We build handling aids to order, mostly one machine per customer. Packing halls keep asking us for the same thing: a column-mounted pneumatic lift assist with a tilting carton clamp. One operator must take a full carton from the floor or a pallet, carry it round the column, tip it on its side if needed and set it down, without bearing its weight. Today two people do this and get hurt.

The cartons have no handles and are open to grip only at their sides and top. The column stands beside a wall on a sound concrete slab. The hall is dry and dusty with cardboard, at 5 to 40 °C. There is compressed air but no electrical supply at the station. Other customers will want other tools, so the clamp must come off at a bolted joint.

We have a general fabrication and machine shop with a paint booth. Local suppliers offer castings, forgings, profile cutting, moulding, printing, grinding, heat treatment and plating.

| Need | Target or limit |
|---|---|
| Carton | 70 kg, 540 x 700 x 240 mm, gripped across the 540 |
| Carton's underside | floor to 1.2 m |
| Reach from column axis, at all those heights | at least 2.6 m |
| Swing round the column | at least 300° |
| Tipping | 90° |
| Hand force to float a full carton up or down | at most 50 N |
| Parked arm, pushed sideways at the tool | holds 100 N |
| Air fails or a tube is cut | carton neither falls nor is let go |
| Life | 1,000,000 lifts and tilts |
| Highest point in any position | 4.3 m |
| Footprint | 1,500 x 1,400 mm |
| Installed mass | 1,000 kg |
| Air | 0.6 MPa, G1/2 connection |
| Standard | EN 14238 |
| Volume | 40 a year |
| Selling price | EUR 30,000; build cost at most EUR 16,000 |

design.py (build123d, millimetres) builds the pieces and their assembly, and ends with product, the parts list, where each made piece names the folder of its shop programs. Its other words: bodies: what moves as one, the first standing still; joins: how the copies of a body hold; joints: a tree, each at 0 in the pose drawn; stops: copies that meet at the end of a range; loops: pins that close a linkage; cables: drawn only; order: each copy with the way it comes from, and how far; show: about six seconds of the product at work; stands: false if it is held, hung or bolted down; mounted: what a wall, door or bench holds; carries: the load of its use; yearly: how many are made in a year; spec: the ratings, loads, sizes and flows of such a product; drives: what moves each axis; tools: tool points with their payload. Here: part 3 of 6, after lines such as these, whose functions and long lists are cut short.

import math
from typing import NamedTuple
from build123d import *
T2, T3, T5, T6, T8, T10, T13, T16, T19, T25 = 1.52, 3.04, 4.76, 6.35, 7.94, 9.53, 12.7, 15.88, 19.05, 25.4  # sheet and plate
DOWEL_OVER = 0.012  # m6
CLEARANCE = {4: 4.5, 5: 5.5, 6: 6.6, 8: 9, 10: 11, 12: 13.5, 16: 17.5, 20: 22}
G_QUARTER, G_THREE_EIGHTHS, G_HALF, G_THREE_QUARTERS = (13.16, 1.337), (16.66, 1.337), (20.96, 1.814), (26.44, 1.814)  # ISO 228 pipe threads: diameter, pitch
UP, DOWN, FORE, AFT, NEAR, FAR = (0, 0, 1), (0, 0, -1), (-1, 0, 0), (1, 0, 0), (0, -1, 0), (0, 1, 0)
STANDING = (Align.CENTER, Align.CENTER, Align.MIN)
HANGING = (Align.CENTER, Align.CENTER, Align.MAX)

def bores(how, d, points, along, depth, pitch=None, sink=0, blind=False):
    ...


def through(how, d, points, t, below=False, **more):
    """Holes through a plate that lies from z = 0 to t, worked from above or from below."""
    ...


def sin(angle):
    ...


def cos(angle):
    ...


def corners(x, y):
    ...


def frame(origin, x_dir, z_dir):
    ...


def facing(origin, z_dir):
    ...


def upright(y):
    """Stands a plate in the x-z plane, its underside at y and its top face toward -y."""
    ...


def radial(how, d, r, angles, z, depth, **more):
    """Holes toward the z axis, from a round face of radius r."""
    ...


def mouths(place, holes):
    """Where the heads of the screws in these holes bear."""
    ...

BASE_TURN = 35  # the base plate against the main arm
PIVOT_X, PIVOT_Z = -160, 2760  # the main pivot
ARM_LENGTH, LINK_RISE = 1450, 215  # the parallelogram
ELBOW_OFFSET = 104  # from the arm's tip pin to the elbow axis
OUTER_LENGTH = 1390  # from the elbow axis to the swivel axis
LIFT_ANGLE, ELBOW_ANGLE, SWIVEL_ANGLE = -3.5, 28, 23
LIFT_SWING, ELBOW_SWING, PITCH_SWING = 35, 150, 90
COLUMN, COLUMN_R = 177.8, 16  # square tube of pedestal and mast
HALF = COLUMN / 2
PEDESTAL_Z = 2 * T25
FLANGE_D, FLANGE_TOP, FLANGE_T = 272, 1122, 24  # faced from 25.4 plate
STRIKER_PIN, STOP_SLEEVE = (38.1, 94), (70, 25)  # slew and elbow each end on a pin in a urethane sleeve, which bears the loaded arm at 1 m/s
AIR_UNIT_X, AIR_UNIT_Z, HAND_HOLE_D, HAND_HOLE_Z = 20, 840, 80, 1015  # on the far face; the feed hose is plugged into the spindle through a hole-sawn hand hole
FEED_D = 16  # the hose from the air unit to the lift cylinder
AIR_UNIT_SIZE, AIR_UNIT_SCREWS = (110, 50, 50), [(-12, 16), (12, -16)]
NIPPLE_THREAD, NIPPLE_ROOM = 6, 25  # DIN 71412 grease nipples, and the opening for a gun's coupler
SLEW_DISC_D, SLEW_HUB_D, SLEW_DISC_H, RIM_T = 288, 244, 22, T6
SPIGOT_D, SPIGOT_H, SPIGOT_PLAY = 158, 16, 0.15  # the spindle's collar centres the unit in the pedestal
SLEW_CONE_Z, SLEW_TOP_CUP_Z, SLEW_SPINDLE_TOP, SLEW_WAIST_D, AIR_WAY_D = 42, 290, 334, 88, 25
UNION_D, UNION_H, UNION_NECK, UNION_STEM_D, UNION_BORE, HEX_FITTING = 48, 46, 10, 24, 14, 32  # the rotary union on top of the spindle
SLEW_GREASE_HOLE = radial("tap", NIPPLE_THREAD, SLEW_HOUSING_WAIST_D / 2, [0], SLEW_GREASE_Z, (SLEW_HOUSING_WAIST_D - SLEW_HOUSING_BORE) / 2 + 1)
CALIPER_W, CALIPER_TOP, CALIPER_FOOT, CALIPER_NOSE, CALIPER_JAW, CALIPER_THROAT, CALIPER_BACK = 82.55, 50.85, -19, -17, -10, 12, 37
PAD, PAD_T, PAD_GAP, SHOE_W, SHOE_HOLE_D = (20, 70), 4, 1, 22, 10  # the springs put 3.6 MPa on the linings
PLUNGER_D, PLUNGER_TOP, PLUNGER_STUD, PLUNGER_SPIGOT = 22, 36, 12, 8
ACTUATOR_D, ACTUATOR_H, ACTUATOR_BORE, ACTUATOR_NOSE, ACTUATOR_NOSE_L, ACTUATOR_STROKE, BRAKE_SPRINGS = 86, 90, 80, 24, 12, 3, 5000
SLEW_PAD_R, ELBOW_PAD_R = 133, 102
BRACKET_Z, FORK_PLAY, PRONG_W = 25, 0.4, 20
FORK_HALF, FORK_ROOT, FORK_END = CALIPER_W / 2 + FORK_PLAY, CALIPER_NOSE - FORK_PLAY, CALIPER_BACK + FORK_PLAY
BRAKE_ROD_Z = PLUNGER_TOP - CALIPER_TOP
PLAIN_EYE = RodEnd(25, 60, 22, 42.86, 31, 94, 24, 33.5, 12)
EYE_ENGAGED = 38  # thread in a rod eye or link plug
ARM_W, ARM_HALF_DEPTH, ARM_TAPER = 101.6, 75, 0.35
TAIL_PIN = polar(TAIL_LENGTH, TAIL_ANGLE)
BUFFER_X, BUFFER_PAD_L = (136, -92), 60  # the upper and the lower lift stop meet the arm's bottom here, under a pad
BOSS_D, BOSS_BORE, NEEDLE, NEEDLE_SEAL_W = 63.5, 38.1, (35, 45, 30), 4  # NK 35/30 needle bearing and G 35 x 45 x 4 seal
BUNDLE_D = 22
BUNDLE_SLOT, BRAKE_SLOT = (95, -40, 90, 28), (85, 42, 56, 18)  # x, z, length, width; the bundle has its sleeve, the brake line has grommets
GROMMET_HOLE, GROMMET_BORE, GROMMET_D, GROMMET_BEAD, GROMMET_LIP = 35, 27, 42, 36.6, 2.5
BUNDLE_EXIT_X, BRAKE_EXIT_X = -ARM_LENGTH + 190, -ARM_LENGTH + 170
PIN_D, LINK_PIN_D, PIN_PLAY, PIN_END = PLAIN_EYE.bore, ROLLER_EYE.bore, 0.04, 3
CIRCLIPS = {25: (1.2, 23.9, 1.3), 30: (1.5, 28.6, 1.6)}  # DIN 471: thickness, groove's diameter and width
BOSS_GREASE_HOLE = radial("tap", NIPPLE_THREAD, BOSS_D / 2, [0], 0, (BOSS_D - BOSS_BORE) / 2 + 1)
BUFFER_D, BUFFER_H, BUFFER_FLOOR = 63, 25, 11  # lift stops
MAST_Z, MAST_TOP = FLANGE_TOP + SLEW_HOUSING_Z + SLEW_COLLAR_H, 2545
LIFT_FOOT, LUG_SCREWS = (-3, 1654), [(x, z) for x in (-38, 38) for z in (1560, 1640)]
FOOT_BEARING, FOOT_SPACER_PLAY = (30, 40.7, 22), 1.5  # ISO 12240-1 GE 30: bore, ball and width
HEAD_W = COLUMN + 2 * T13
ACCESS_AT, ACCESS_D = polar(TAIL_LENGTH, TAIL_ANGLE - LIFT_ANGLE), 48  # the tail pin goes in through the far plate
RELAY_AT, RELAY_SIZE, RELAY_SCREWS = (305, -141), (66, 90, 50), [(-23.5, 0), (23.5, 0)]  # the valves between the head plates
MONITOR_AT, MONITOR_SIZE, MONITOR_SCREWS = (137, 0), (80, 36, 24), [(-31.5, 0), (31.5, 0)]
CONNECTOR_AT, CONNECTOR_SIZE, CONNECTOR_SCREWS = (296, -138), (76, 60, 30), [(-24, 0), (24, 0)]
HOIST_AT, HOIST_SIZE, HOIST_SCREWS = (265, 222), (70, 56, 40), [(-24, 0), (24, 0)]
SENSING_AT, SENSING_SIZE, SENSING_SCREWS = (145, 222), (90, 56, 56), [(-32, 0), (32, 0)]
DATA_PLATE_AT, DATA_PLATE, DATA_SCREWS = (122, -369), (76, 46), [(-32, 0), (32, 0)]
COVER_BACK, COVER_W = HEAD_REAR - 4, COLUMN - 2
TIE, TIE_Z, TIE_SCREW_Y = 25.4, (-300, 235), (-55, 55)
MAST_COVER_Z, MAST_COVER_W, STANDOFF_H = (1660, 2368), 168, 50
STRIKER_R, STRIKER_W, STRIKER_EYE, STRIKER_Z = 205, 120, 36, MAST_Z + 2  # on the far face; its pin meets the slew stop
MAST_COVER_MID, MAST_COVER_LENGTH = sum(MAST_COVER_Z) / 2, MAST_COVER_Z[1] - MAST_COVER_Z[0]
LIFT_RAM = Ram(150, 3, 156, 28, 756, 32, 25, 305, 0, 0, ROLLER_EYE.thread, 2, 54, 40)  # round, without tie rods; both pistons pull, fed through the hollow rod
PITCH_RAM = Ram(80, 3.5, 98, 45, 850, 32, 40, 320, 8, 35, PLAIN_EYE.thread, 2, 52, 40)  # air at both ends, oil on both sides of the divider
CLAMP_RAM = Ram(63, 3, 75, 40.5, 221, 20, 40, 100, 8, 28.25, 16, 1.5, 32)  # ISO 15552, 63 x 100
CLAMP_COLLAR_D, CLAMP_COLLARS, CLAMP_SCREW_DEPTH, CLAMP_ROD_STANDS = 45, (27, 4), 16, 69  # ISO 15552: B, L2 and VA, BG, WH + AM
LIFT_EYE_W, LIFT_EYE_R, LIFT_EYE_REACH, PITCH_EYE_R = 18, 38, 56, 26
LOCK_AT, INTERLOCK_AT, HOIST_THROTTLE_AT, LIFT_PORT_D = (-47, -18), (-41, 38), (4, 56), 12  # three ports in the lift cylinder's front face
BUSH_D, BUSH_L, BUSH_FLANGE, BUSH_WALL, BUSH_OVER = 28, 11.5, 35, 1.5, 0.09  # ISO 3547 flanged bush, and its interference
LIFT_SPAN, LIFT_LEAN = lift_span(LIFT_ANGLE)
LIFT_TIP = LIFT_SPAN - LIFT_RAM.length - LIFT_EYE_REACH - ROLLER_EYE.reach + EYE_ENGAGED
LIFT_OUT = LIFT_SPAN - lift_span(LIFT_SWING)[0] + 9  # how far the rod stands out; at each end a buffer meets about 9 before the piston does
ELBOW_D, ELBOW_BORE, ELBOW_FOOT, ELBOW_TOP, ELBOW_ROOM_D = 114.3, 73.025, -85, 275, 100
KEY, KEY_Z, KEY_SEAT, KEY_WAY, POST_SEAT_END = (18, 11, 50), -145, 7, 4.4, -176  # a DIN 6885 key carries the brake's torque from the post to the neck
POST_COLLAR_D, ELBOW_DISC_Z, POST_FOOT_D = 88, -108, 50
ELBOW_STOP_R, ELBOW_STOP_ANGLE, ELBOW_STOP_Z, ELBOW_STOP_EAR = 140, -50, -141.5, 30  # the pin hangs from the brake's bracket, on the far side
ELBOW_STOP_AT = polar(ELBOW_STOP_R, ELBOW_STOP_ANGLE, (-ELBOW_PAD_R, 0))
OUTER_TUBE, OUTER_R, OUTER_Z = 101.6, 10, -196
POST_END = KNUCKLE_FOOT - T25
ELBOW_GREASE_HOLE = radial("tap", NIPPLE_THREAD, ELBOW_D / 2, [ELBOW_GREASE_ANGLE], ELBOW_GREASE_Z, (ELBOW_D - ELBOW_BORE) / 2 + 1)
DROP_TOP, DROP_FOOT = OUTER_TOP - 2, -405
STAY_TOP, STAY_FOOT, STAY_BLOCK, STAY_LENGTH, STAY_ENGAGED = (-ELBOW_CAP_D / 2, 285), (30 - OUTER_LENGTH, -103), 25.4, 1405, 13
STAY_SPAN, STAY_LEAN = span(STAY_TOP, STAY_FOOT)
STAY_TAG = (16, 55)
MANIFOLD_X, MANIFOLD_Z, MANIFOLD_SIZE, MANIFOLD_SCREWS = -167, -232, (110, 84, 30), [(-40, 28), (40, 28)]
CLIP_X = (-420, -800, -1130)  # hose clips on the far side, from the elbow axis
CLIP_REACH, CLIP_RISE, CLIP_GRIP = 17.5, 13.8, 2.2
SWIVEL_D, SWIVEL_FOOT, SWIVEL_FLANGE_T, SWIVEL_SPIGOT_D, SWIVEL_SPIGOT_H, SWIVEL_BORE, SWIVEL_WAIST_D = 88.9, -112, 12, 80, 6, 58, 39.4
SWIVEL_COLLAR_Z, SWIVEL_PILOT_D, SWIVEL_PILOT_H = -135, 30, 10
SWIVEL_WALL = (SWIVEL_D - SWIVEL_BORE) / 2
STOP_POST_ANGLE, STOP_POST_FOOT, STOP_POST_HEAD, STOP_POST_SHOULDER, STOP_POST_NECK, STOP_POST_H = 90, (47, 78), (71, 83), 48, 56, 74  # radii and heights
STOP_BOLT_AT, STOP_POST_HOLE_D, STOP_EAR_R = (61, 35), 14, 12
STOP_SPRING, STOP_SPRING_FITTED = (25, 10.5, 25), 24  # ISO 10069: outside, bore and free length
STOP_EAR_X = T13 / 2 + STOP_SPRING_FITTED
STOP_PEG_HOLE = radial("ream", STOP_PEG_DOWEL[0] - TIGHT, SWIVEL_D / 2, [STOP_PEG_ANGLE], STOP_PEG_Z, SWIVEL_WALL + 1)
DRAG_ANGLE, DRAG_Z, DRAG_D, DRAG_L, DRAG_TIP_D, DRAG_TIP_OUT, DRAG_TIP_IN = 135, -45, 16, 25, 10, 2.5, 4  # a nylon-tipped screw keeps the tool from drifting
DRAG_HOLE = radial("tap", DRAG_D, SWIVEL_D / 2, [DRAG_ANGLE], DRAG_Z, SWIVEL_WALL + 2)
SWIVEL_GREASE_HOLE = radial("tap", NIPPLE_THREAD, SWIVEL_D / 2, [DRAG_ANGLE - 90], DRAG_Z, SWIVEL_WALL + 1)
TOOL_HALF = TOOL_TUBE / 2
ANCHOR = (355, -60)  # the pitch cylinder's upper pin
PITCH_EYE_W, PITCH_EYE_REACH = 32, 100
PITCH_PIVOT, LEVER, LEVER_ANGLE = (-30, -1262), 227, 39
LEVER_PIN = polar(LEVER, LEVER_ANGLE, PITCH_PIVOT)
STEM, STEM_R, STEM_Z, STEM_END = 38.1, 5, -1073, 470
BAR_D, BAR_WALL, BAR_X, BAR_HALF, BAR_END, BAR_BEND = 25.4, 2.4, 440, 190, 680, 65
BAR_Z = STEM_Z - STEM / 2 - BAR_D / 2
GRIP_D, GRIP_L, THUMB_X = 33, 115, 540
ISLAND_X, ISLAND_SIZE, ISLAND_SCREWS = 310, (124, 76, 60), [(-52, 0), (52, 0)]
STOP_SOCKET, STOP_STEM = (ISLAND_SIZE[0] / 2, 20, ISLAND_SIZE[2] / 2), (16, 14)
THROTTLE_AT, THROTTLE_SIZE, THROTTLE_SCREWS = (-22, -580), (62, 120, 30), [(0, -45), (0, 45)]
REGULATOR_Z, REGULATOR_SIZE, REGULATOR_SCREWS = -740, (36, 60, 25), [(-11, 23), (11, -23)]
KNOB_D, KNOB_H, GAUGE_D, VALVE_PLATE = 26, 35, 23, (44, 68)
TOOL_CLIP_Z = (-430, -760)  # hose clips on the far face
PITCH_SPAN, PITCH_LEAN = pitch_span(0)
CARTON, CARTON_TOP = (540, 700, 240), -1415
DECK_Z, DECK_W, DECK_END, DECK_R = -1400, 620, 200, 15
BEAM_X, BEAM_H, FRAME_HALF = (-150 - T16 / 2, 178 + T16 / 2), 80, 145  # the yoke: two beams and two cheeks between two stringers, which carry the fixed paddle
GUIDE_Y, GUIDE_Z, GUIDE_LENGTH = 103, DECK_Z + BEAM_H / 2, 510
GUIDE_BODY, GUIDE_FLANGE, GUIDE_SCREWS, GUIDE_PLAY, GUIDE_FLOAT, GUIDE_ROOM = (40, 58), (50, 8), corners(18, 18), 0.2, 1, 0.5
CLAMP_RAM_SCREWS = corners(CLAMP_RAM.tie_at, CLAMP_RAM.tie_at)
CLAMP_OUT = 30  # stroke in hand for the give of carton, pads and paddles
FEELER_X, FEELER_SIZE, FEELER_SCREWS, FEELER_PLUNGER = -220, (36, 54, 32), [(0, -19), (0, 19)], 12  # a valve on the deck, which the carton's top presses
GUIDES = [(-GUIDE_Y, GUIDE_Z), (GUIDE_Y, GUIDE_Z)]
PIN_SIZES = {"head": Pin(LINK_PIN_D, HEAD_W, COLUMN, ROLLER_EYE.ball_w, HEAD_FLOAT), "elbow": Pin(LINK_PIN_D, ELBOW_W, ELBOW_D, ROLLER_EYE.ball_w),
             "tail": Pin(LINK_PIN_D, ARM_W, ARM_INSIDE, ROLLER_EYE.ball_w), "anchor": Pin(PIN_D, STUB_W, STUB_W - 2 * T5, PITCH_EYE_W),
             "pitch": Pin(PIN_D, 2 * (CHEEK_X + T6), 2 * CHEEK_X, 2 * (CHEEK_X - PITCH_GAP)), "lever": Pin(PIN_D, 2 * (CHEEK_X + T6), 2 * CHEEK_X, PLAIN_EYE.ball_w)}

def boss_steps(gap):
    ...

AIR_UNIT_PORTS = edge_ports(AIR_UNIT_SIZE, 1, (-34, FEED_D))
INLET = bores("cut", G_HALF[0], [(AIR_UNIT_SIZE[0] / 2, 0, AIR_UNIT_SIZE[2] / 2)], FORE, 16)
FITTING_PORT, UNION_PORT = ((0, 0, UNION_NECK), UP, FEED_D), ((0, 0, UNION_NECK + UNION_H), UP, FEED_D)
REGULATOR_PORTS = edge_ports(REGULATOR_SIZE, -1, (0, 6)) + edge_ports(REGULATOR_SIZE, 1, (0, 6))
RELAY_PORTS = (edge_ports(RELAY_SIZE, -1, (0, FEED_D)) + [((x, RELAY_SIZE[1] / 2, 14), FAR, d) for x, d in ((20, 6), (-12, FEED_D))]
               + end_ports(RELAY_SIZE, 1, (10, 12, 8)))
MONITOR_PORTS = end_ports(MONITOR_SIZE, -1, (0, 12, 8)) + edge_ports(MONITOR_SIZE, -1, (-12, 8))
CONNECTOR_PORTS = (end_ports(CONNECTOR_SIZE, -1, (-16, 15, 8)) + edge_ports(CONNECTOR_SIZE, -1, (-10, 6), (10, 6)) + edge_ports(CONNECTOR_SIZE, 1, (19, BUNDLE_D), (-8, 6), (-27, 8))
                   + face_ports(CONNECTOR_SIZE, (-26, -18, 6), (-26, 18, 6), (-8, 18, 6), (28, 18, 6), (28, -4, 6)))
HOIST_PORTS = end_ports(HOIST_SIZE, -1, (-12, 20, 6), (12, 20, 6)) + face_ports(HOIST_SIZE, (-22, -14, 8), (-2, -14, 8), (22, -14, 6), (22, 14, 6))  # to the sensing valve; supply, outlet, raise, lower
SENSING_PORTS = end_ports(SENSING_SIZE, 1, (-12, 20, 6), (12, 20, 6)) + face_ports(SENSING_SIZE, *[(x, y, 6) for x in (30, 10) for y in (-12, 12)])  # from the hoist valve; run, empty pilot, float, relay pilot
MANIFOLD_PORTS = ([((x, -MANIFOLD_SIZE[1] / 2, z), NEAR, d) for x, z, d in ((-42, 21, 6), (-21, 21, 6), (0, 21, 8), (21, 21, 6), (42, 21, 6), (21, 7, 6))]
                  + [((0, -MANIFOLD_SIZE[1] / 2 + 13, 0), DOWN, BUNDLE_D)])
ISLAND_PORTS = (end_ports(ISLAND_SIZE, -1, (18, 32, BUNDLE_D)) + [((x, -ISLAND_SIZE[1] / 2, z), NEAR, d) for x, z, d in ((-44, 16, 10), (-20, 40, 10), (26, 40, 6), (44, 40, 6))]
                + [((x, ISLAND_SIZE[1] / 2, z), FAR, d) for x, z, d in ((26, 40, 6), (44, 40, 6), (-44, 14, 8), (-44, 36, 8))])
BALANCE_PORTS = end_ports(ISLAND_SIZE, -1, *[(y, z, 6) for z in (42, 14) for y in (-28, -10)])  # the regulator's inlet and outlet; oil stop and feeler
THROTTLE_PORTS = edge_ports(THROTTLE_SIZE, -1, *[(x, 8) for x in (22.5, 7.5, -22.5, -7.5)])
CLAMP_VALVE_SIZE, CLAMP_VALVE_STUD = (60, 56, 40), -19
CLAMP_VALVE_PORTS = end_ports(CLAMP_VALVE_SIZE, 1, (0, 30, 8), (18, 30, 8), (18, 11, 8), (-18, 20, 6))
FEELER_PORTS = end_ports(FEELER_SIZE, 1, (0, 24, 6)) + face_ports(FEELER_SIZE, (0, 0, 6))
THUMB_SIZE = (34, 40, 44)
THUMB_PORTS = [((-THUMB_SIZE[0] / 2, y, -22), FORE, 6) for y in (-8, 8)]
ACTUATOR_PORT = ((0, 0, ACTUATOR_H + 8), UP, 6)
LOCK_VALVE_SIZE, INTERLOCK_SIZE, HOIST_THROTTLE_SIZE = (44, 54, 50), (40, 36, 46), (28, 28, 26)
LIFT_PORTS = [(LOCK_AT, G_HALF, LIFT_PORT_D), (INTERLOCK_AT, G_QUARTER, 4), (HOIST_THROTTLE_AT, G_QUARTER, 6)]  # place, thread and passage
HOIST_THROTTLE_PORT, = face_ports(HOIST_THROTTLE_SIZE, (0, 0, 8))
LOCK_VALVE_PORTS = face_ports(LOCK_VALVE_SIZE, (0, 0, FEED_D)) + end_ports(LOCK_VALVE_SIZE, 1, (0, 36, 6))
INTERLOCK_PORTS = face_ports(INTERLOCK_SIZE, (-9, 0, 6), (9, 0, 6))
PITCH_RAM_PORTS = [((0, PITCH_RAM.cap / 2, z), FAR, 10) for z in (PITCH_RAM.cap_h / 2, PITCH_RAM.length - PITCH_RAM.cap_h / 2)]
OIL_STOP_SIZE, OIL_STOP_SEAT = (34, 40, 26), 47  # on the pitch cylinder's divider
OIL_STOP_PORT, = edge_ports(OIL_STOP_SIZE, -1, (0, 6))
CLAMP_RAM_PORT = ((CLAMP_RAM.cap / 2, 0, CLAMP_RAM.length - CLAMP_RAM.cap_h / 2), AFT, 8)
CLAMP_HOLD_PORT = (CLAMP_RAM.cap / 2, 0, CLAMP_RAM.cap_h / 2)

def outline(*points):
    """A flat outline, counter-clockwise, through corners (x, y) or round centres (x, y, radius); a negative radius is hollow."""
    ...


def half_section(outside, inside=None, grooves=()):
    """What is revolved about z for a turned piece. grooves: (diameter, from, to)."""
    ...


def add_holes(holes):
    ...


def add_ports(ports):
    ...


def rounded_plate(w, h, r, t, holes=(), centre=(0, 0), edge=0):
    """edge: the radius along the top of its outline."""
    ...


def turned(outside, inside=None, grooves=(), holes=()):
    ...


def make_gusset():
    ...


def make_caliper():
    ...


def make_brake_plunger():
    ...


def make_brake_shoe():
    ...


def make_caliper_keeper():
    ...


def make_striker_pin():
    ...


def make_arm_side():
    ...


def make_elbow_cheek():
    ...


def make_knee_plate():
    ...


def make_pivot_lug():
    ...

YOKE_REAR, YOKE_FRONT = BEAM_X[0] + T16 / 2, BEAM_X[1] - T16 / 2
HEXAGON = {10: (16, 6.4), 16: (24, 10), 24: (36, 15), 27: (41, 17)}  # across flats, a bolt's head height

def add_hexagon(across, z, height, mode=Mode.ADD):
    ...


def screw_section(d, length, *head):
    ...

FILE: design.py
def make_drag_tip():
    with BuildPart() as tip:
        Cylinder(DRAG_TIP_D / 2, DRAG_TIP_OUT + DRAG_TIP_IN, align=STANDING)
    return tip.part


def make_nut(d, height):
    with BuildPart() as nut:
        add_hexagon(HEXAGON[d][0], 0, height)
        Cylinder(d / 2, height, align=STANDING, mode=Mode.SUBTRACT)
    return nut.part


def make_dowel(d, length):
    return turned([0, (d + DOWEL_OVER, length)])


def make_stop_sleeve():
    return turned([0, STOP_SLEEVE], [0, (STRIKER_PIN[0] - 1.1, STOP_SLEEVE[1])])


def make_stop_spring():
    """Drawn at its free length."""
    d, bore, length = STOP_SPRING
    return turned([-length / 2, (d, length / 2)], [-length / 2, (bore, length / 2)])


def make_lock_nut():
    with BuildPart() as nut:
        add(make_nut(10, 8.4))
        revolve(half_section([8.4, (15, 11.4)], [8.4, (10, 11.4)]), axis=Axis.Z)
    return nut.part


def make_key():
    with BuildPart() as key:
        with BuildSketch():
            SlotOverall(KEY[2], KEY[0])
        extrude(amount=KEY[1])
    return key.part


def make_grease_nipple():
    with BuildPart() as nipple:
        revolve(screw_section(NIPPLE_THREAD, 5.5, (3, 3), (2.45, 4.4), (2.45, 5.8), (3.25, 6.8), (3.25, 7.9), (1.6, 10.5)), axis=Axis.Z)
        add_hexagon(7, 0, 3)
        Cylinder(1.25, 2 * 5.5, mode=Mode.SUBTRACT)
    return nipple.part


def make_access_plug():
    """It holds by a row of soft ribs, drawn as a plain shank."""
    return turned([-T13 + 1, (ACCESS_D + 0.06, 0), (ACCESS_D + 6, 3)], [-T13 + 1, (ACCESS_D - 8, 0), (0, 3)])


def make_standoff():
    with BuildPart() as standoff:
        add_hexagon(10, 0, STANDOFF_H)
        Cylinder(3, 8, align=HANGING)
        add_holes(bores("cut", 6, [(0, 0, STANDOFF_H)], DOWN, 14))
    return standoff.part


def make_circlip(d):
    t, groove, _ = CIRCLIPS[d]
    inner, lug, gap = groove / 2, 2 * t + 2, 4.2
    with BuildPart() as ring:
        with BuildSketch():
            with Locations((0, t / 2)):
                Circle(inner + 2 * t)
            Rectangle(gap + 8, inner + lug, align=(Align.CENTER, Align.MAX))
            Circle(inner + lug, mode=Mode.INTERSECT)
            Circle(inner, mode=Mode.SUBTRACT)
            Rectangle(gap, 2 * inner, align=(Align.CENTER, Align.MAX), mode=Mode.SUBTRACT)
            with Locations(*[(x, -inner - 0.4 * lug) for x in (-4.1, 4.1)]):
                Circle(1, mode=Mode.SUBTRACT)
        extrude(amount=t)
    return ring.part


ROLLER_LEAN = 14


def roller_layout(bearing):
    """Half the rollers' own taper, their distance from the apex of the cones, and the height of that apex."""
    bore, outside, width, _ = bearing
    reach = (bore + outside) / 4 / sin(ROLLER_LEAN)
    return math.degrees(math.atan(0.115 * (outside - bore) / reach)), reach, 0.47 * width - reach * cos(ROLLER_LEAN)


def make_bearing_cup(bearing):
    _, outside, _, width = bearing
    taper, _, apex = roller_layout(bearing)
    slope = math.tan(math.radians(ROLLER_LEAN + taper))
    with BuildPart() as cup:
        Cylinder(outside / 2, width, align=STANDING)
        fillet(cup.edges().filter_by(GeomType.CIRCLE).sort_by(Axis.Z)[0], 1.5)
        Cone(0.04 - apex * slope, 0.04 + (width - apex) * slope, width, align=STANDING, mode=Mode.SUBTRACT)
    return cup.part


def make_bearing_cone(bearing):
    bore, outside, width, _ = bearing
    taper, reach, apex = roller_layout(bearing)
    slope, roller, long = math.tan(math.radians(ROLLER_LEAN - taper)), 0.23 * (outside - bore), 0.68 * width
    low, high = 0.13 * width, 0.81 * width
    small, large = (low - apex) * slope + 0.1, (high - apex) * slope + 0.1
    count = int(0.72 * math.pi * (bore + outside) / 2 / roller)
    with BuildPart() as cone:
        with BuildSketch(Plane.XZ):
            Polygon((bore / 2, 0), (small + 0.1 * roller, 0), (small + 0.1 * roller, low), (small, low), (large, high), (large + 0.35 * roller, high),
                    (large + 0.35 * roller, width), (bore / 2 + 1.2, width), (bore / 2, width - 1.2), align=None)
        revolve(axis=Axis.Z)
        with Locations(*[Rot(0, 0, 360 * k / count) * Pos(0, 0, apex) * Rot(0, ROLLER_LEAN, 0) * Pos(0, 0, reach) for k in range(count)]):
            Cone(*((reach + end * long / 2) * math.tan(math.radians(taper)) for end in (-1, 1)), long)
    return cone.part


def make_lip_seal(seal):
    shaft, outside, w = seal
    r, h = shaft / 2, (outside - shaft) / 2
    case = [(0.93, 0), (1, 0.1), (1, 0.9), (0.93, 1), (0.76, 1), (0.72, 0.28)]
    lip = [(0.3, 0.28), (0.25, 0.42), (0.38, 0.62), (0.36, 0.88), (0.23, 0.95), (0, 0.72), (0.205, 0.28), (0.22, 0)]
    with BuildPart() as ring:
        with BuildSketch(Plane.XZ):
            Polygon(*[(r + a * h, b * w) for a, b in case], *[(r + a * w, b * w) for a, b in lip], align=None)
        revolve(axis=Axis.Z)
    return ring.part


def make_slotted_nut(size):
    thread, _, outside, height, *_ = size
    with BuildPart() as nut:
        revolve(half_section([0, (outside, height)], [0, (thread, height)]), axis=Axis.Z)
        with PolarLocations(outside / 2, 4):
            Box(5, 7, 3 * height, mode=Mode.SUBTRACT)
    return nut.part


def make_tab_washer(size):
    thread, _, outside, _, t, tab_w, tab_depth = size
    with BuildPart() as washer:
        with BuildSketch():
            Circle(outside / 2 - 4)
            with PolarLocations(outside / 2 - 3, 13):
                Rectangle(8, 6)
            Circle(thread / 2 + 0.15, mode=Mode.SUBTRACT)
            with Locations((thread / 2, 0)):
                Rectangle(2 * tab_depth, tab_w)
        extrude(amount=t)
        with Locations((outside / 2 - 1.5, 0, 0)):  # the tab that is bent into a slot of the nut
            Box(t, 6, t + 4, align=STANDING)
    return washer.part


def make_needle_bearing():
    bore, outside, width = NEEDLE
    with BuildPart() as bearing:
        revolve(half_section([0, (outside, width)], [0, (bore + 0.1, 3), (bore + 5.8, width - 3), (bore + 0.1, width)]), axis=Axis.Z)
        with PolarLocations(bore / 2 + 1.5, 18):
            with Locations((0, 0, 3.5)):
                Cylinder(1.5, width - 7, align=STANDING)
    return bearing.part


def make_bush():
    r = (BUSH_D + BUSH_OVER) / 2
    with BuildPart() as bush:
        with BuildSketch(Plane.XZ):
            Polygon((PIN_D / 2, BUSH_WALL - BUSH_L), (r - 0.35, BUSH_WALL - BUSH_L), (r, BUSH_WALL - BUSH_L + 0.6), (r, 0), (BUSH_FLANGE / 2, 0),
                    (BUSH_FLANGE / 2, BUSH_WALL), (PIN_D / 2 + 0.8, BUSH_WALL), (PIN_D / 2, BUSH_WALL - 0.8), align=None)
        revolve(axis=Axis.Z)
    return bush.part


def make_guide_bearing(sideways):
    """It stands on the underside of its flange. The liner that rocks and floats in the housing is drawn as one with it."""
    (d, length), (side, t) = GUIDE_BODY, GUIDE_FLANGE
    with BuildPart() as bearing:
        add(turned([t - length, (d, t)]))
        add(rounded_plate(side, side, 6, t, through("cut", CLEARANCE[5], GUIDE_SCREWS, t)))
        with BuildSketch(Plane.XY.offset(t)):
            if sideways:
                SlotCenterToCenter(2 * sideways, PIN_D + GUIDE_PLAY)
            else:
                Circle((PIN_D + GUIDE_PLAY) / 2)
        extrude(amount=-length, mode=Mode.SUBTRACT)
    return bearing.part


def make_rod_end(size, female):
    """The eye's bore runs along y, its shank toward -z."""
    with BuildPart() as eye:
        Cylinder(size.d / 2, size.w, rotation=(90, 0, 0))
        fillet(eye.edges().filter_by(GeomType.CIRCLE), 3)
        with Locations((0, 0, -size.reach)):
            Cylinder((size.shank if female else size.thread) / 2, size.reach - size.d / 2 + 4, align=STANDING)
        if female:
            add_hexagon(HEXAGON[size.thread][0], -size.reach, 12)
            add_holes(bores("cut", size.thread, [(0, 0, -size.reach)], UP, EYE_ENGAGED + 4))
        Sphere(size.ball_d / 2 + 0.03, mode=Mode.SUBTRACT)
    return eye.part


def bearing_ball(bore, d, width):
    with BuildPart() as ball:
        Sphere(d / 2)
        Box(d, width, d, mode=Mode.INTERSECT)
        Cylinder(bore / 2, width, rotation=(90, 0, 0), mode=Mode.SUBTRACT)
    return ball.part


def make_rod_end_ball(size):
    return bearing_ball(size.bore, size.ball_d, size.ball_w)


def make_rod_end_race(size):
    """The inner ring with its row of barrel rollers, and a seal on each side of them."""
    ring, roller = size.bore / 2 + 5.5, 8
    with BuildPart() as race:
        with PolarLocations(size.ball_d / 2 - roller / 2 + 0.2, 16):
            Cylinder(roller / 2, 10)
        with Locations((0, 0, -size.w / 2 + 2), (0, 0, size.w / 2 - 2)):
            Cylinder(size.ball_d / 2 - 2.6, 1)
        Cylinder(ring, size.ball_w)
        Sphere(size.ball_d / 2, mode=Mode.INTERSECT)
        Cylinder(size.bore / 2, size.ball_w, mode=Mode.SUBTRACT)
    return race.part


def make_buffer():
    """A urethane buffer, counterbored for an M10 socket screw."""
    return turned([0, (BUFFER_D, BUFFER_H)], [0, (CLEARANCE[10], BUFFER_FLOOR), (20, BUFFER_H)])


def make_friction_pad():
    return rounded_plate(*PAD, 3, PAD_T)


def make_guide_rod():
    return turned([-GUIDE_LENGTH, (PIN_D - 0.02, 0)], holes=bores("tap", 12, [(0, 0, 0)], DOWN, 26, blind=True))


def make_hand_hole_grommet():
    return turned([-T6 - GROMMET_LIP, (HAND_HOLE_D + 2, -T6), (HAND_HOLE_D, 0), (HAND_HOLE_D + 10, GROMMET_LIP)], [-T6 - GROMMET_LIP, (HAND_HOLE_D - 8, 0), (FEED_D + 0.2, GROMMET_LIP)])


def pipe_stub(top):
    """A G3/4 thread and its hexagon, with a round of UNION_STEM_D up to this height."""
    with BuildPart() as stub:
        revolve(half_section([-13, (G_THREE_QUARTERS[0], 1), (UNION_STEM_D, top)]), axis=Axis.Z)
        add_hexagon(HEX_FITTING, 0, UNION_NECK - 1)
        Cylinder(UNION_BORE / 2, 3 * UNION_H, mode=Mode.SUBTRACT)
    return stub.part


def make_spindle_fitting():
    with BuildPart() as fitting:
        add(pipe_stub(UNION_NECK))
        add_ports([FITTING_PORT])
    return fitting.part


def make_union_stem():
    return pipe_stub(UNION_H)


def make_union_body():
    with BuildPart() as body:
        revolve(half_section([UNION_NECK, (UNION_D, UNION_NECK + UNION_H)], [UNION_NECK, (UNION_STEM_D + 0.06, UNION_H), (UNION_BORE, UNION_NECK + UNION_H)]), axis=Axis.Z)
        add_ports([UNION_PORT])
    return body.part


def make_grommet():
    return turned([-GROMMET_LIP, (GROMMET_D, 0), (GROMMET_HOLE, T6), (GROMMET_BEAD, T6 + GROMMET_LIP)], [-GROMMET_LIP, (GROMMET_BORE, T6 + GROMMET_LIP)])


def make_slot_grommet():
    length, width = BRAKE_SLOT[2:]
    with BuildPart() as grommet:
        for z, height, grown in ((-2, 2, 6), (0, T6, 0), (T6, 2, GROMMET_BEAD - GROMMET_HOLE)):
            with BuildSketch(Plane.XY.offset(z)):
                SlotOverall(length + grown, width + grown)
                SlotOverall(length - 5, width - 5, mode=Mode.SUBTRACT)
            extrude(amount=height)
    return grommet.part


def make_hose_clip():
    """The bundle runs along y; the screw stands at +x."""
    with BuildPart() as clip:
        with BuildSketch(Plane.XZ):
            with Locations((0, CLIP_RISE)):
                Circle(CLIP_RISE)
            Rectangle(CLIP_REACH + 7.5, CLIP_GRIP, align=(Align.MIN, Align.MIN))
            with Locations((0, CLIP_RISE)):
                Circle(BUNDLE_D / 2 + 0.1, mode=Mode.SUBTRACT)
        extrude(amount=7.5, both=True)
        with Locations((CLIP_REACH, 0, CLIP_GRIP)):
            Cylinder(2.65, CLIP_GRIP, align=HANGING, mode=Mode.SUBTRACT)
            Cylinder(5.6, 20, align=STANDING, mode=Mode.SUBTRACT)
    return clip.part


def make_grip():
    return turned([0, (GRIP_D + 5, 5), (GRIP_D, GRIP_L + 4)], [0, (BAR_D - 0.7, GRIP_L), (0, GRIP_L + 4)])


def make_tube_plug(side, wall, r):
    """It holds by a row of soft ribs, drawn as a plain shank."""
    shank = side - 2 * wall + 0.06
    with BuildPart() as plug:
        with BuildSketch():
            RectangleRounded(side, side, r)
        extrude(amount=4)
        with BuildSketch():
            RectangleRounded(shank, shank, r - wall + 1)
            RectangleRounded(shank - 8, shank - 8, 2, mode=Mode.SUBTRACT)
        extrude(amount=-14)
    return plug.part


def make_stay_rod():
    return turned([-STAY_LENGTH, (10, 0)])


def make_stay_tag():
    """A marker tie round the stay, whose flag hangs toward +x."""
    width, length = STAY_TAG
    with BuildPart() as tag:
        Cylinder(6.3, 4.8)
        with Locations((5.5, 0, 0)):
            Box(length, 1.3, width, align=(Align.MIN, Align.CENTER, Align.CENTER))
        Cylinder(5, width, mode=Mode.SUBTRACT)
    return tag.part


def make_carton():
    with BuildPart() as carton:
        Box(*CARTON)
        Box(*(side - 10 for side in CARTON), mode=Mode.SUBTRACT)
    return carton.part


# ================================================================ cylinders and valves
def ram_caps(ram, ports):
    """The two square end caps with their tie rods."""
    with BuildPart() as caps:
        for z in (0, ram.length - ram.cap_h):
            with BuildSketch(Plane.XY.offset(z)):
                RectangleRounded(ram.cap, ram.cap, 5)
            extrude(amount=ram.cap_h)
        with Locations(*corners(ram.tie_at, ram.tie_at)):
            Cylinder(ram.tie / 2, ram.length, align=STANDING)
        add_holes(bores("cut", ram.rod + 0.08, [(0, 0, 0)], UP, ram.cap_h))
        add_ports(ports)
        for mouth, along, _ in ports:
            add_holes(port_way(ram, mouth, along))
    return caps.part


def port_way(ram, mouth, along):
    """The drillings from a port into its chamber."""
    reach = (ram.cap - ram.bore) / 2 + 8
    turn = Vector(mouth) - Vector(along) * reach
    return bores("cut", 7, [mouth], -Vector(along), reach + 4) + bores("cut", 6, [turn], UP if turn.Z < ram.length / 2 else DOWN, ram.cap_h / 2)


def add_rear_eye(ram, reach, r, width):
    with BuildSketch(Plane.XZ) as eye:
        add(outline((-r, ram.length), (r, ram.length), (0, ram.length + reach, r)))
    extrude(eye.sketch, amount=width / 2, both=True)


def make_lift_cylinder():
    ram = LIFT_RAM
    with BuildPart() as cylinder:
        add(make_barrel(ram))
        with Locations((0, 0, 0), (0, 0, ram.length - ram.cap_h)):
            Cylinder(ram.cap / 2, ram.cap_h, align=STANDING)
        add_rear_eye(ram, LIFT_EYE_REACH, LIFT_EYE_R, LIFT_EYE_W)
        with Locations((0, 0, ram.length + LIFT_EYE_REACH)):
            Sphere(FOOT_BEARING[1] / 2 + 0.03, mode=Mode.SUBTRACT)
        add_holes(bores("cut", ram.rod + 0.08, [(0, 0, 0)], UP, ram.cap_h))
        for (x, y), (d, _), passage in LIFT_PORTS:
            add_holes(bores("cut", d, [(x, y, 0)], UP, 13) + bores("cut", passage, [(x, y, 0)], UP, ram.cap_h))
        add_holes(bores("cut", LIFT_PORT_D, [(55, 0, ram.length)], DOWN, ram.cap_h) + divider_way(ram, LIFT_PORT_D, -1, ram.cap / 2))  # the rear and the middle chamber breathe here
    return cylinder.part


def make_foot_ball():
    return bearing_ball(*FOOT_BEARING)


def make_pitch_cylinder():
    ram = PITCH_RAM
    with BuildPart() as cylinder:
        add(ram_caps(ram, PITCH_RAM_PORTS))
        with BuildSketch(Plane.XY.offset(ram.length)):
            with Locations(*corners(ram.tie_at, ram.tie_at)):
                RegularPolygon(0.75 * ram.tie, 6, major_radius=False)
        extrude(amount=0.8 * ram.tie)
        add_rear_eye(ram, PITCH_EYE_REACH, PITCH_EYE_R, PITCH_EYE_W)
        add_holes(bores("cut", PIN_D, [(0, PITCH_EYE_W / 2, ram.length + PITCH_EYE_REACH)], NEAR, PITCH_EYE_W))
    return cylinder.part


def make_clamp_cylinder():
    ram, (front, rear) = CLAMP_RAM, CLAMP_COLLARS
    with BuildPart() as cylinder:
        add(ram_caps(ram, [CLAMP_RAM_PORT]))
        add(turned([-front, (CLAMP_COLLAR_D - 0.1, 0)], [-front, (ram.rod + 0.08, 0)]))
        with Locations((0, 0, ram.length)):
            Cylinder(CLAMP_COLLAR_D / 2 - 0.05, rear, align=STANDING)
        for z, along in ((0, UP), (ram.length, DOWN)):
            add_holes(bores("cut", 8, [(x, y, z) for x, y in CLAMP_RAM_SCREWS], along, CLAMP_SCREW_DEPTH))
        add_holes(bores("cut", G_THREE_EIGHTHS[0], [CLAMP_HOLD_PORT], FORE, 12) + port_way(ram, CLAMP_HOLD_PORT, AFT))
    return cylinder.part


def make_barrel(ram):
    with BuildPart() as barrel:
        with Locations((0, 0, ram.length / 2)):
            Cylinder(ram.bore / 2 + ram.wall, ram.length - 2 * ram.cap_h)
            Cylinder(ram.bore / 2, ram.length, mode=Mode.SUBTRACT)
            if ram.divider:
                Cylinder(ram.bore / 2, ram.divider)
                Cylinder(ram.rod / 2 + 0.04, ram.divider, mode=Mode.SUBTRACT)
    return barrel.part


def divider_way(ram, d, side, y):
    """A drilling from the divider's front (-1) or rear (1) face to the outside at y."""
    turn = (0, 0.35 * ram.bore, ram.length / 2 + side * ram.divider / 4)
    return bores("cut", d, [turn], (0, 0, side), ram.divider / 4) + bores("cut", d, [(0, y, turn[2])], NEAR, y - turn[1] + d / 2)


def make_pitch_barrel():
    """Extruded, with lobes that hide the tie rods. The oil passes the divider only through the stop valve."""
    ram = PITCH_RAM
    with BuildPart() as barrel:
        add(make_barrel(ram))
        with Locations((0, 0, ram.length / 2)):
            Cylinder(ram.bore / 2 + ram.wall + 1.5, ram.divider)
            Cylinder(ram.rod / 2 + 0.04, ram.divider, mode=Mode.SUBTRACT)
            with Locations((0, OIL_STOP_SEAT, 0)):
                Box(OIL_STOP_SIZE[0], 10, ram.divider, align=(Align.CENTER, Align.MAX, Align.CENTER))
            with Locations(*corners(ram.tie_at, ram.tie_at)):
                Cylinder(ram.tie / 2 + 3, ram.length - 2 * ram.cap_h)
                Cylinder(ram.tie / 2 + 0.3, ram.length, mode=Mode.SUBTRACT)
        add_holes(divider_way(ram, 5, -1, OIL_STOP_SEAT) + divider_way(ram, 5, 1, OIL_STOP_SEAT))
    return barrel.part


def piston_tops(ram, out):
    return [(ram.length - ram.divider) / 2 - out] * bool(ram.divider) + [ram.length - ram.cap_h - out]


def make_piston_rod(ram, tip, out):
    """Rod and pistons, out from their inner stop by out, the rod's tip that far below the front face."""
    tops = piston_tops(ram, out)
    with BuildPart() as rod:
        revolve(half_section([-tip, (ram.thread, ram.thread_length - tip), (ram.rod, tops[-1])]), axis=Axis.Z)
        with Locations(*[(0, 0, z) for z in tops]):
            Cylinder(ram.bore / 2 - 0.04, ram.piston, align=HANGING)
        flats = ram.rod - 5 if ram.rod > 25 else ram.rod - 3
        with Locations(*[(0, side * flats, ram.thread_length - tip) for side in (-1, 1)]):  # for a spanner
            Box(ram.rod, flats, 7, align=STANDING, mode=Mode.SUBTRACT)
    return rod.part


def make_lift_piston():
    first, second = (top - LIFT_RAM.piston - LIFT_PORT_D / 2 - 1 for top in piston_tops(LIFT_RAM, LIFT_OUT))
    with BuildPart() as rod:
        add(make_piston_rod(LIFT_RAM, LIFT_TIP, LIFT_OUT))
        add_holes(bores("cut", LIFT_PORT_D + 1, [(0, 0, first)], UP, second - first) + [h for z in (first, second) for h in radial("cut", LIFT_PORT_D, LIFT_RAM.rod / 2, [0], z, LIFT_RAM.rod)])
    return rod.part


ACTUATOR_ROD, ACTUATOR_PISTON_T, ACTUATOR_PISTON_Z = 14, 11, (9, 29, 49)


def make_brake_actuator():
    """Three pistons, fed through the hollow rod, lift against a stack of disc springs that is not drawn."""
    with BuildPart() as body:
        revolve(half_section([-ACTUATOR_NOSE_L, (ACTUATOR_NOSE, 0), (ACTUATOR_D, ACTUATOR_H)]), axis=Axis.Z)
        add_hexagon(HEX_FITTING, ACTUATOR_H, ACTUATOR_PORT[0][2] - ACTUATOR_H)
        add_holes(bores("cut", ACTUATOR_ROD + 0.1, [(0, 0, -ACTUATOR_NOSE_L)], UP, ACTUATOR_H) + bores("cut", 4, [ACTUATOR_PORT[0]], DOWN, 24))
        for z in ACTUATOR_PISTON_Z:
            add_holes(bores("cut", ACTUATOR_BORE, [(0, 0, z - ACTUATOR_STROKE)], UP, ACTUATOR_PISTON_T + ACTUATOR_STROKE))
            add_holes(radial("cut", 2, ACTUATOR_D / 2, [180], z + ACTUATOR_PISTON_T, 10))  # the spring side breathes here
        add_ports([ACTUATOR_PORT])
    return body.part


def make_brake_piston():
    top = ACTUATOR_H - 18
    with BuildPart() as piston:
        revolve(half_section([BRAKE_ROD_Z, (ACTUATOR_ROD, top)]), axis=Axis.Z)
        with Locations(*[(0, 0, z) for z in ACTUATOR_PISTON_Z]):
            Cylinder(ACTUATOR_BORE / 2 - 0.05, ACTUATOR_PISTON_T, align=STANDING)
        add_holes(bores("cut", 8, [(0, 0, BRAKE_ROD_Z)], UP, PLUNGER_STUD + 2) + bores("cut", 4, [(0, 0, top)], DOWN, top - ACTUATOR_PISTON_Z[0] + ACTUATOR_STROKE))
        add_holes([h for z in ACTUATOR_PISTON_Z for h in radial("cut", 2, ACTUATOR_ROD / 2, [0], z - ACTUATOR_STROKE / 2, ACTUATOR_ROD)])
    return piston.part


def valve_block(size, ports, holes):
    with BuildPart() as block:
        Box(*size, align=STANDING)
        chamfer(block.faces().sort_by(Axis.Z)[-1].edges(), 1.5)
        add_ports(ports)
        add_holes(holes)
    return block.part


def bolted_valve(size, ports, screws):
    return valve_block(size, ports, through("cut", CLEARANCE[5], screws, size[2]))


def tapped_valve(size, ports, screws):
    return valve_block(size, ports, through("cut", 6, screws, 14, below=True))


def banjo_valve(size, ports, thread, passage, x=0):
    """Held in a cylinder's port by a hollow bolt, so that it needn't be turned."""
    with BuildPart() as valve:
        add(valve_block(size, ports, []))
        with Locations((x, 0, 0)):
            Cylinder(thread[0] / 2, 10, align=HANGING)
        add_holes(bores("cut", passage, [(x, 0, -10)], UP, 10 + size[2] / 2))
    return valve.part


def make_hoist_valve():
    return tapped_valve(HOIST_SIZE, HOIST_PORTS, HOIST_SCREWS)


def make_sensing_valve():
    return tapped_valve(SENSING_SIZE, SENSING_PORTS, SENSING_SCREWS)


def make_hoist_throttle():
    return banjo_valve(HOIST_THROTTLE_SIZE, [HOIST_THROTTLE_PORT], G_QUARTER, 6)


def make_relay_valve():
    return tapped_valve(RELAY_SIZE, RELAY_PORTS, RELAY_SCREWS)


def make_supply_monitor():
    return tapped_valve(MONITOR_SIZE, MONITOR_PORTS, MONITOR_SCREWS)


def make_interlock_valve():
    return banjo_valve(INTERLOCK_SIZE, INTERLOCK_PORTS, G_QUARTER, 4)


def make_bundle_connector():
    return tapped_valve(CONNECTOR_SIZE, CONNECTOR_PORTS, CONNECTOR_SCREWS)


def make_manifold():
    return bolted_valve(MANIFOLD_SIZE, MANIFOLD_PORTS, MANIFOLD_SCREWS)


def make_clamp_throttle():
    return bolted_valve(THROTTLE_SIZE, THROTTLE_PORTS, THROTTLE_SCREWS)


def make_clamp_valve():
    return banjo_valve(CLAMP_VALVE_SIZE, CLAMP_VALVE_PORTS, G_THREE_EIGHTHS, 6, CLAMP_VALVE_STUD)


def make_oil_stop_valve():
    return valve_block(OIL_STOP_SIZE, [OIL_STOP_PORT], [])


def make_carton_feeler():
    """Drawn with its plunger pressed in."""
    with BuildPart() as feeler:
        add(tapped_valve(FEELER_SIZE, FEELER_PORTS, FEELER_SCREWS))
        Cylinder(FEELER_PLUNGER / 2, DECK_Z - CARTON_TOP, align=HANGING)
    return feeler.part


def make_air_unit():
    w, h, t = AIR_UNIT_SIZE
    with BuildPart() as unit:
        add(bolted_valve(AIR_UNIT_SIZE, AIR_UNIT_PORTS, AIR_UNIT_SCREWS))
        add_holes(INLET)
        with Locations(facing((0, -h / 2, t / 2), NEAR)):  # filter bowl
            Cylinder(19, 75, align=STANDING)
        with Locations(facing((0, h / 2, t / 2), FAR), facing((38, h / 2, t / 2), FAR)):  # regulator and shut-off knobs
            Cylinder(15, 36, align=STANDING)
        with Locations((-34, 0, t)):  # gauge
            Cylinder(16, 12, align=STANDING)
    return unit.part


def make_regulator():
    with BuildPart() as regulator:
        add(bolted_valve(REGULATOR_SIZE, REGULATOR_PORTS, REGULATOR_SCREWS))
        Cylinder(KNOB_D / 2, REGULATOR_SIZE[2] + KNOB_H, align=STANDING)
        with Locations(facing((REGULATOR_SIZE[0] / 2, 0, REGULATOR_SIZE[2] / 2), AFT)):
            Cylinder(GAUGE_D / 2, 10, align=STANDING)
    return regulator.part


def make_lock_valve():
    """Drawn open."""
    with BuildPart() as valve:
        add(banjo_valve(LOCK_VALVE_SIZE, LOCK_VALVE_PORTS, G_HALF, LIFT_PORT_D))
        add_holes(bores("cut", LIFT_PORT_D, [LOCK_VALVE_PORTS[0][0]], DOWN, LOCK_VALVE_SIZE[2]))
    return valve.part


def make_valve_island():
    with BuildPart() as island:
        add(bolted_valve(ISLAND_SIZE, ISLAND_PORTS + BALANCE_PORTS, ISLAND_SCREWS))
        with Locations(*[(x, 0, ISLAND_SIZE[2]) for x in (-31, 0, 31)]):  # run toggle, pitch lever and hoist lever
            Cylinder(11, 10, align=STANDING)
            Cylinder(4, 42, align=STANDING)
        add_holes(bores("cut", STOP_STEM[0], [STOP_SOCKET], FORE, STOP_STEM[1] + 2))
    return island.part


def make_stop_button():
    return turned([-STOP_STEM[1], (STOP_STEM[0], 0), (24, 20), (40, 36)])


def make_thumb_valve():
    """A push-button valve on a split collar round the handlebar, which runs along x."""
    with BuildPart() as valve:
        with Locations((0, 0, -6)):
            Box(THUMB_SIZE[0], THUMB_SIZE[1], THUMB_SIZE[2] + 12)
        Cylinder(BAR_D / 2, THUMB_SIZE[0], rotation=(0, 90, 0), mode=Mode.SUBTRACT)
        with Locations((0, 0, THUMB_SIZE[2] / 2)):
            Cylinder(9, 8, align=STANDING)
        add_ports(THUMB_PORTS)
    return valve.part


# ================================================================ where everything stands
BASE = Rot(0, 0, BASE_TURN)
PEDESTAL = BASE * Pos(0, 0, PEDESTAL_Z)
PEDESTAL_FLANGE = BASE * Pos(0, 0, FLANGE_TOP - FLANGE_T)
AIR_UNIT = BASE * frame((AIR_UNIT_X, HALF, AIR_UNIT_Z), FORE, FAR)
OVER = Rot(0, 180, 0)
SLEW, MAST = BASE * Pos(0, 0, FLANGE_TOP), Pos(0, 0, MAST_Z)
SPINDLE_FITTING, UNION = SLEW * Pos(0, 0, -SPIGOT_H) * OVER, SLEW * Pos(0, 0, SLEW_SPINDLE_TOP)
SLEW_HOUSING = Pos(0, 0, FLANGE_TOP)

HEAD = Pos(PIVOT_X, 0, PIVOT_Z)
ARM = HEAD * Rot(0, LIFT_ANGLE, 0)
ARM_TIP, ARM_TAIL = ARM * Pos(-ARM_LENGTH, 0, 0), ARM * Pos(TAIL_PIN[0], 0, TAIL_PIN[1])
ARM_BOTTOM = ARM * Rot(0, ARM_TAPER, 0) * Pos(0, 0, -ARM_HALF_DEPTH)
ARM_TOP = ARM * Rot(0, -ARM_TAPER, 0) * Pos(0, 0, ARM_HALF_DEPTH - T6)
BOSSES = [ARM * upright(0), ARM_TIP * upright(0) * Rot(0, 0, 90)]
SLOT_GROMMETS = [ARM * upright(ARM_W / 2) * Pos(*BRAKE_SLOT[:2]), ARM_TOP * Pos(BRAKE_EXIT_X, 0, T6) * Rot(180, 0, 0)]
LINK = Pos(0, 0, LINK_RISE) * ARM
ELBOW = Pos(ARM_TIP.position) * Pos(-ELBOW_OFFSET, 0, 0)
OUTER = ELBOW * Rot(0, 0, ELBOW_ANGLE)
KNEE = OUTER * Pos(-OUTER_LENGTH, 0, 0)
STAY = OUTER * Pos(STAY_TOP[0], 0, STAY_TOP[1]) * Rot(0, STAY_LEAN, 0)
STAY_SEAT = STAY * Pos(0, 0, -STAY_SPAN - STAY_BLOCK / 2)
SWIVEL = KNEE * Pos(0, 0, DROP_FOOT - T13)
SPINDLE = SWIVEL * Rot(0, 0, SWIVEL_ANGLE)
TOOL = SPINDLE * Pos(0, 0, SWIVEL_COLLAR_Z - T16)
SIDE, BACK = TOOL * Rot(0, 0, -90), TOOL * Rot(0, 0, 180)


def at(place, point):
    return place * Pos(point[0], 0, point[1])


def ends(place, half):
    """Facing outward on the near and the far side, at this distance from the middle."""
    return [place * frame((0, -half, 0), AFT, NEAR), place * frame((0, half, 0), FORE, FAR)]


def across(x, place=TOOL):
    """Stands a plate across the tool, its underside at x and its top face toward +x."""
    return place * frame((x, 0, 0), FAR, AFT)


def screwed(place, points, z):
    return [place * Pos(x, y, z) for x, y in points]


NEAR_HEAD, FAR_HEAD = HEAD * upright(-HALF), HEAD * upright(HALF + T13)
TIES = [at(HEAD, (COVER_BACK - T2 - TIE / 2, z)) * upright(HALF) for z in TIE_Z]
BUFFERS = [HEAD * Rot(0, ARM_TAPER + math.copysign(LIFT_SWING, x), 0) * Pos(x, 0, -ARM_HALF_DEPTH - BUFFER_H) for x in BUFFER_X]
DATA_PLATES = ends(at(HEAD, DATA_PLATE_AT), HEAD_W / 2)
RELAY, MONITOR = (at(HEAD, p) * frame((0, -HALF, 0), FORE, FAR) for p in (RELAY_AT, MONITOR_AT))
CONNECTOR, HOIST, SENSING = (at(HEAD, p) * upright(HALF) for p in (CONNECTOR_AT, HOIST_AT, SENSING_AT))
MAST_COVER = Pos(HALF, 0, MAST_COVER_MID) * upright(0)
BRAKES = [Rot(0, 0, -90) * Pos(SLEW_PAD_R, 0, FLANGE_TOP + SLEW_DISC_H), ELBOW * Rot(0, 0, 180) * Pos(ELBOW_PAD_R, 0, ELBOW_DISC_Z)]
BRACKETS, ACTUATORS = ([brake * Pos(0, 0, z) for brake in BRAKES] for z in (BRACKET_Z, CALIPER_TOP))
KEEPERS = [across(FORK_END, bracket * Pos(0, 0, T19 / 2)) for bracket in BRACKETS]
STRIKER_PINS = [Pos(0, STRIKER_R, FLANGE_TOP - (FLANGE_T + STOP_SLEEVE[1]) / 2), BRAKES[1] * Pos(*ELBOW_STOP_AT, ELBOW_STOP_Z - ELBOW_DISC_Z)]
NIPPLES = [mouths(place, hole)[0] for place, hole in ((SLEW_HOUSING, SLEW_GREASE_HOLE), (BOSSES[0], BOSS_GREASE_HOLE), (BOSSES[1], BOSS_GREASE_HOLE), (ELBOW, ELBOW_GREASE_HOLE), (SWIVEL, SWIVEL_GREASE_HOLE))]

LIFT_HANGER = Pos(LIFT_FOOT[0], 0, LIFT_FOOT[1]) * Rot(0, LIFT_LEAN, 0)
LIFT_CYLINDER = LIFT_HANGER * Pos(0, 0, -LIFT_RAM.length - LIFT_EYE_REACH)
LOCK_VALVE, INTERLOCK, HOIST_THROTTLE = (LIFT_CYLINDER * frame((*point, 0), FORE, DOWN) for point, _, _ in LIFT_PORTS)
PITCH_HANGER = at(SIDE, ANCHOR) * Rot(0, PITCH_LEAN, 0)
PITCH_CYLINDER = PITCH_HANGER * Pos(0, 0, -PITCH_RAM.length - PITCH_EYE_REACH)
PITCH_TIP = PITCH_SPAN - PITCH_RAM.length - PITCH_EYE_REACH - PLAIN_EYE.reach + EYE_ENGAGED
OIL_STOP = PITCH_CYLINDER * frame((0, OIL_STOP_SEAT, PITCH_RAM.length / 2), FORE, FAR)
LIFT_EYE, ROD_EYE = LIFT_HANGER * Pos(0, 0, -LIFT_SPAN) * OVER, PITCH_HANGER * Pos(0, 0, -PITCH_SPAN) * OVER
LINK_EYES = [LINK * frame((0, 0, 0), DOWN, AFT), LINK * frame((-ARM_LENGTH, 0, 0), UP, FORE)]

ELBOW_PIVOT = at(ELBOW, (ELBOW_OFFSET, 0))
PIVOTS = [(HEAD, COLUMN), (ELBOW_PIVOT, ELBOW_D)]
NEEDLES = [place for boss, gap in ((ARM, COLUMN), (ARM_TIP, ELBOW_D)) for place in ends(boss, boss_steps(gap)[1][2][1])]
PINS = {"head": at(HEAD, (0, LINK_RISE)), "elbow": at(ELBOW_PIVOT, (0, LINK_RISE)), "tail": ARM_TAIL,
        "anchor": at(SIDE, ANCHOR), "pitch": at(SIDE, PITCH_PIVOT), "lever": at(SIDE, LEVER_PIN)}
ELBOW_DISC = OUTER * Pos(0, 0, ELBOW_DISC_Z - RIM_T)
COLLAR, FOOT_WASHER = OUTER * Pos(0, 0, POST_END), OUTER * Pos(0, 0, POST_END - T13)
MANIFOLD = at(OUTER, (MANIFOLD_X, MANIFOLD_Z)) * upright(-OUTER_TUBE / 2)
CLIPS = [OUTER * frame((x, OUTER_TUBE / 2, OUTER_Z), UP, FAR) for x in CLIP_X] + [TOOL * frame((0, TOOL_HALF + T6, z), AFT, FAR) for z in TOOL_CLIP_Z]
STOP_PEG = mouths(SWIVEL, STOP_PEG_HOLE)[0] * Pos(0, 0, -SWIVEL_WALL)
STOP_POST = TOOL * Rot(0, 0, STOP_POST_ANGLE) * Pos(0, 0, T16)
STOP_BOLT, STOP_NUT = ends(at(STOP_POST, STOP_BOLT_AT), STOP_EAR_X + T10)
DRAG = mouths(SWIVEL, DRAG_HOLE)[0] * Pos(0, 0, (SWIVEL_WAIST_D - SWIVEL_D) / 2)

ISLAND = TOOL * Pos(ISLAND_X, 0, STEM_Z + STEM / 2 + T6)
THROTTLE = at(TOOL, THROTTLE_AT) * upright(-TOOL_HALF - T6)
REGULATOR = across(TOOL_HALF + T6) * Pos(0, REGULATOR_Z)
WELD_PADS = screwed(ISLAND, ISLAND_SCREWS, -T6) + screwed(THROTTLE, THROTTLE_SCREWS, -T6) + [clip * Pos(CLIP_REACH, 0, -T6) for clip in CLIPS[3:]]
THUMBS = [TOOL * Pos(THUMB_X, y, BAR_Z) for y in (-BAR_HALF, BAR_HALF)]
REAR_BEAM, FRONT_BEAM = (across(x - T16 / 2) for x in BEAM_X)
DECK, FEELER = TOOL * Pos(0, 0, DECK_Z - T5), TOOL * Pos(FEELER_X, 0, DECK_Z)
CLAMP_CYLINDER = TOOL * frame((YOKE_FRONT, 0, GUIDE_Z), NEAR, FORE)
CLAMP_VALVE = CLAMP_CYLINDER * frame(CLAMP_HOLD_PORT, UP, AFT) * Pos(-CLAMP_VALVE_STUD, 0, 0)
CLAMP_NUT_H = 8
CLAMP_TIP = CLAMP_ROD_STANDS + CLAMP_OUT
BUSHES = ends(PINS["pitch"], TOOL_HALF + T13)
FIXED_GUIDES, FLOATING_GUIDES = ([REAR_BEAM * Pos(*p) * OVER, FRONT_BEAM * Pos(*p, T16)] for p in GUIDES)


def spacers(which):
    pin = PIN_SIZES[which]
    return ends(PINS[which], (pin.carried + pin.spacer_play) / 2)


def circlips(d):
    t, _, width = CIRCLIPS[d]
    return [place for which, pin in PIN_SIZES.items() if pin.d == d for place in ends(PINS[which], pin.groove_z + width - t)]


if __name__ == "__main__":
    gusset, arm_side, elbow_cheek, knee_plate, pivot_lug = make_gusset(), make_arm_side(), make_elbow_cheek(), make_knee_plate(), make_pivot_lug()
    caliper, plunger, pad, actuator, brake_piston = make_caliper(), make_brake_plunger(), make_friction_pad(), make_brake_actuator(), make_brake_piston()
    brake_shoe, keeper, striker_pin, stop_sleeve, nipple = make_brake_shoe(), make_caliper_keeper(), make_striker_pin(), make_stop_sleeve(), make_grease_nipple()
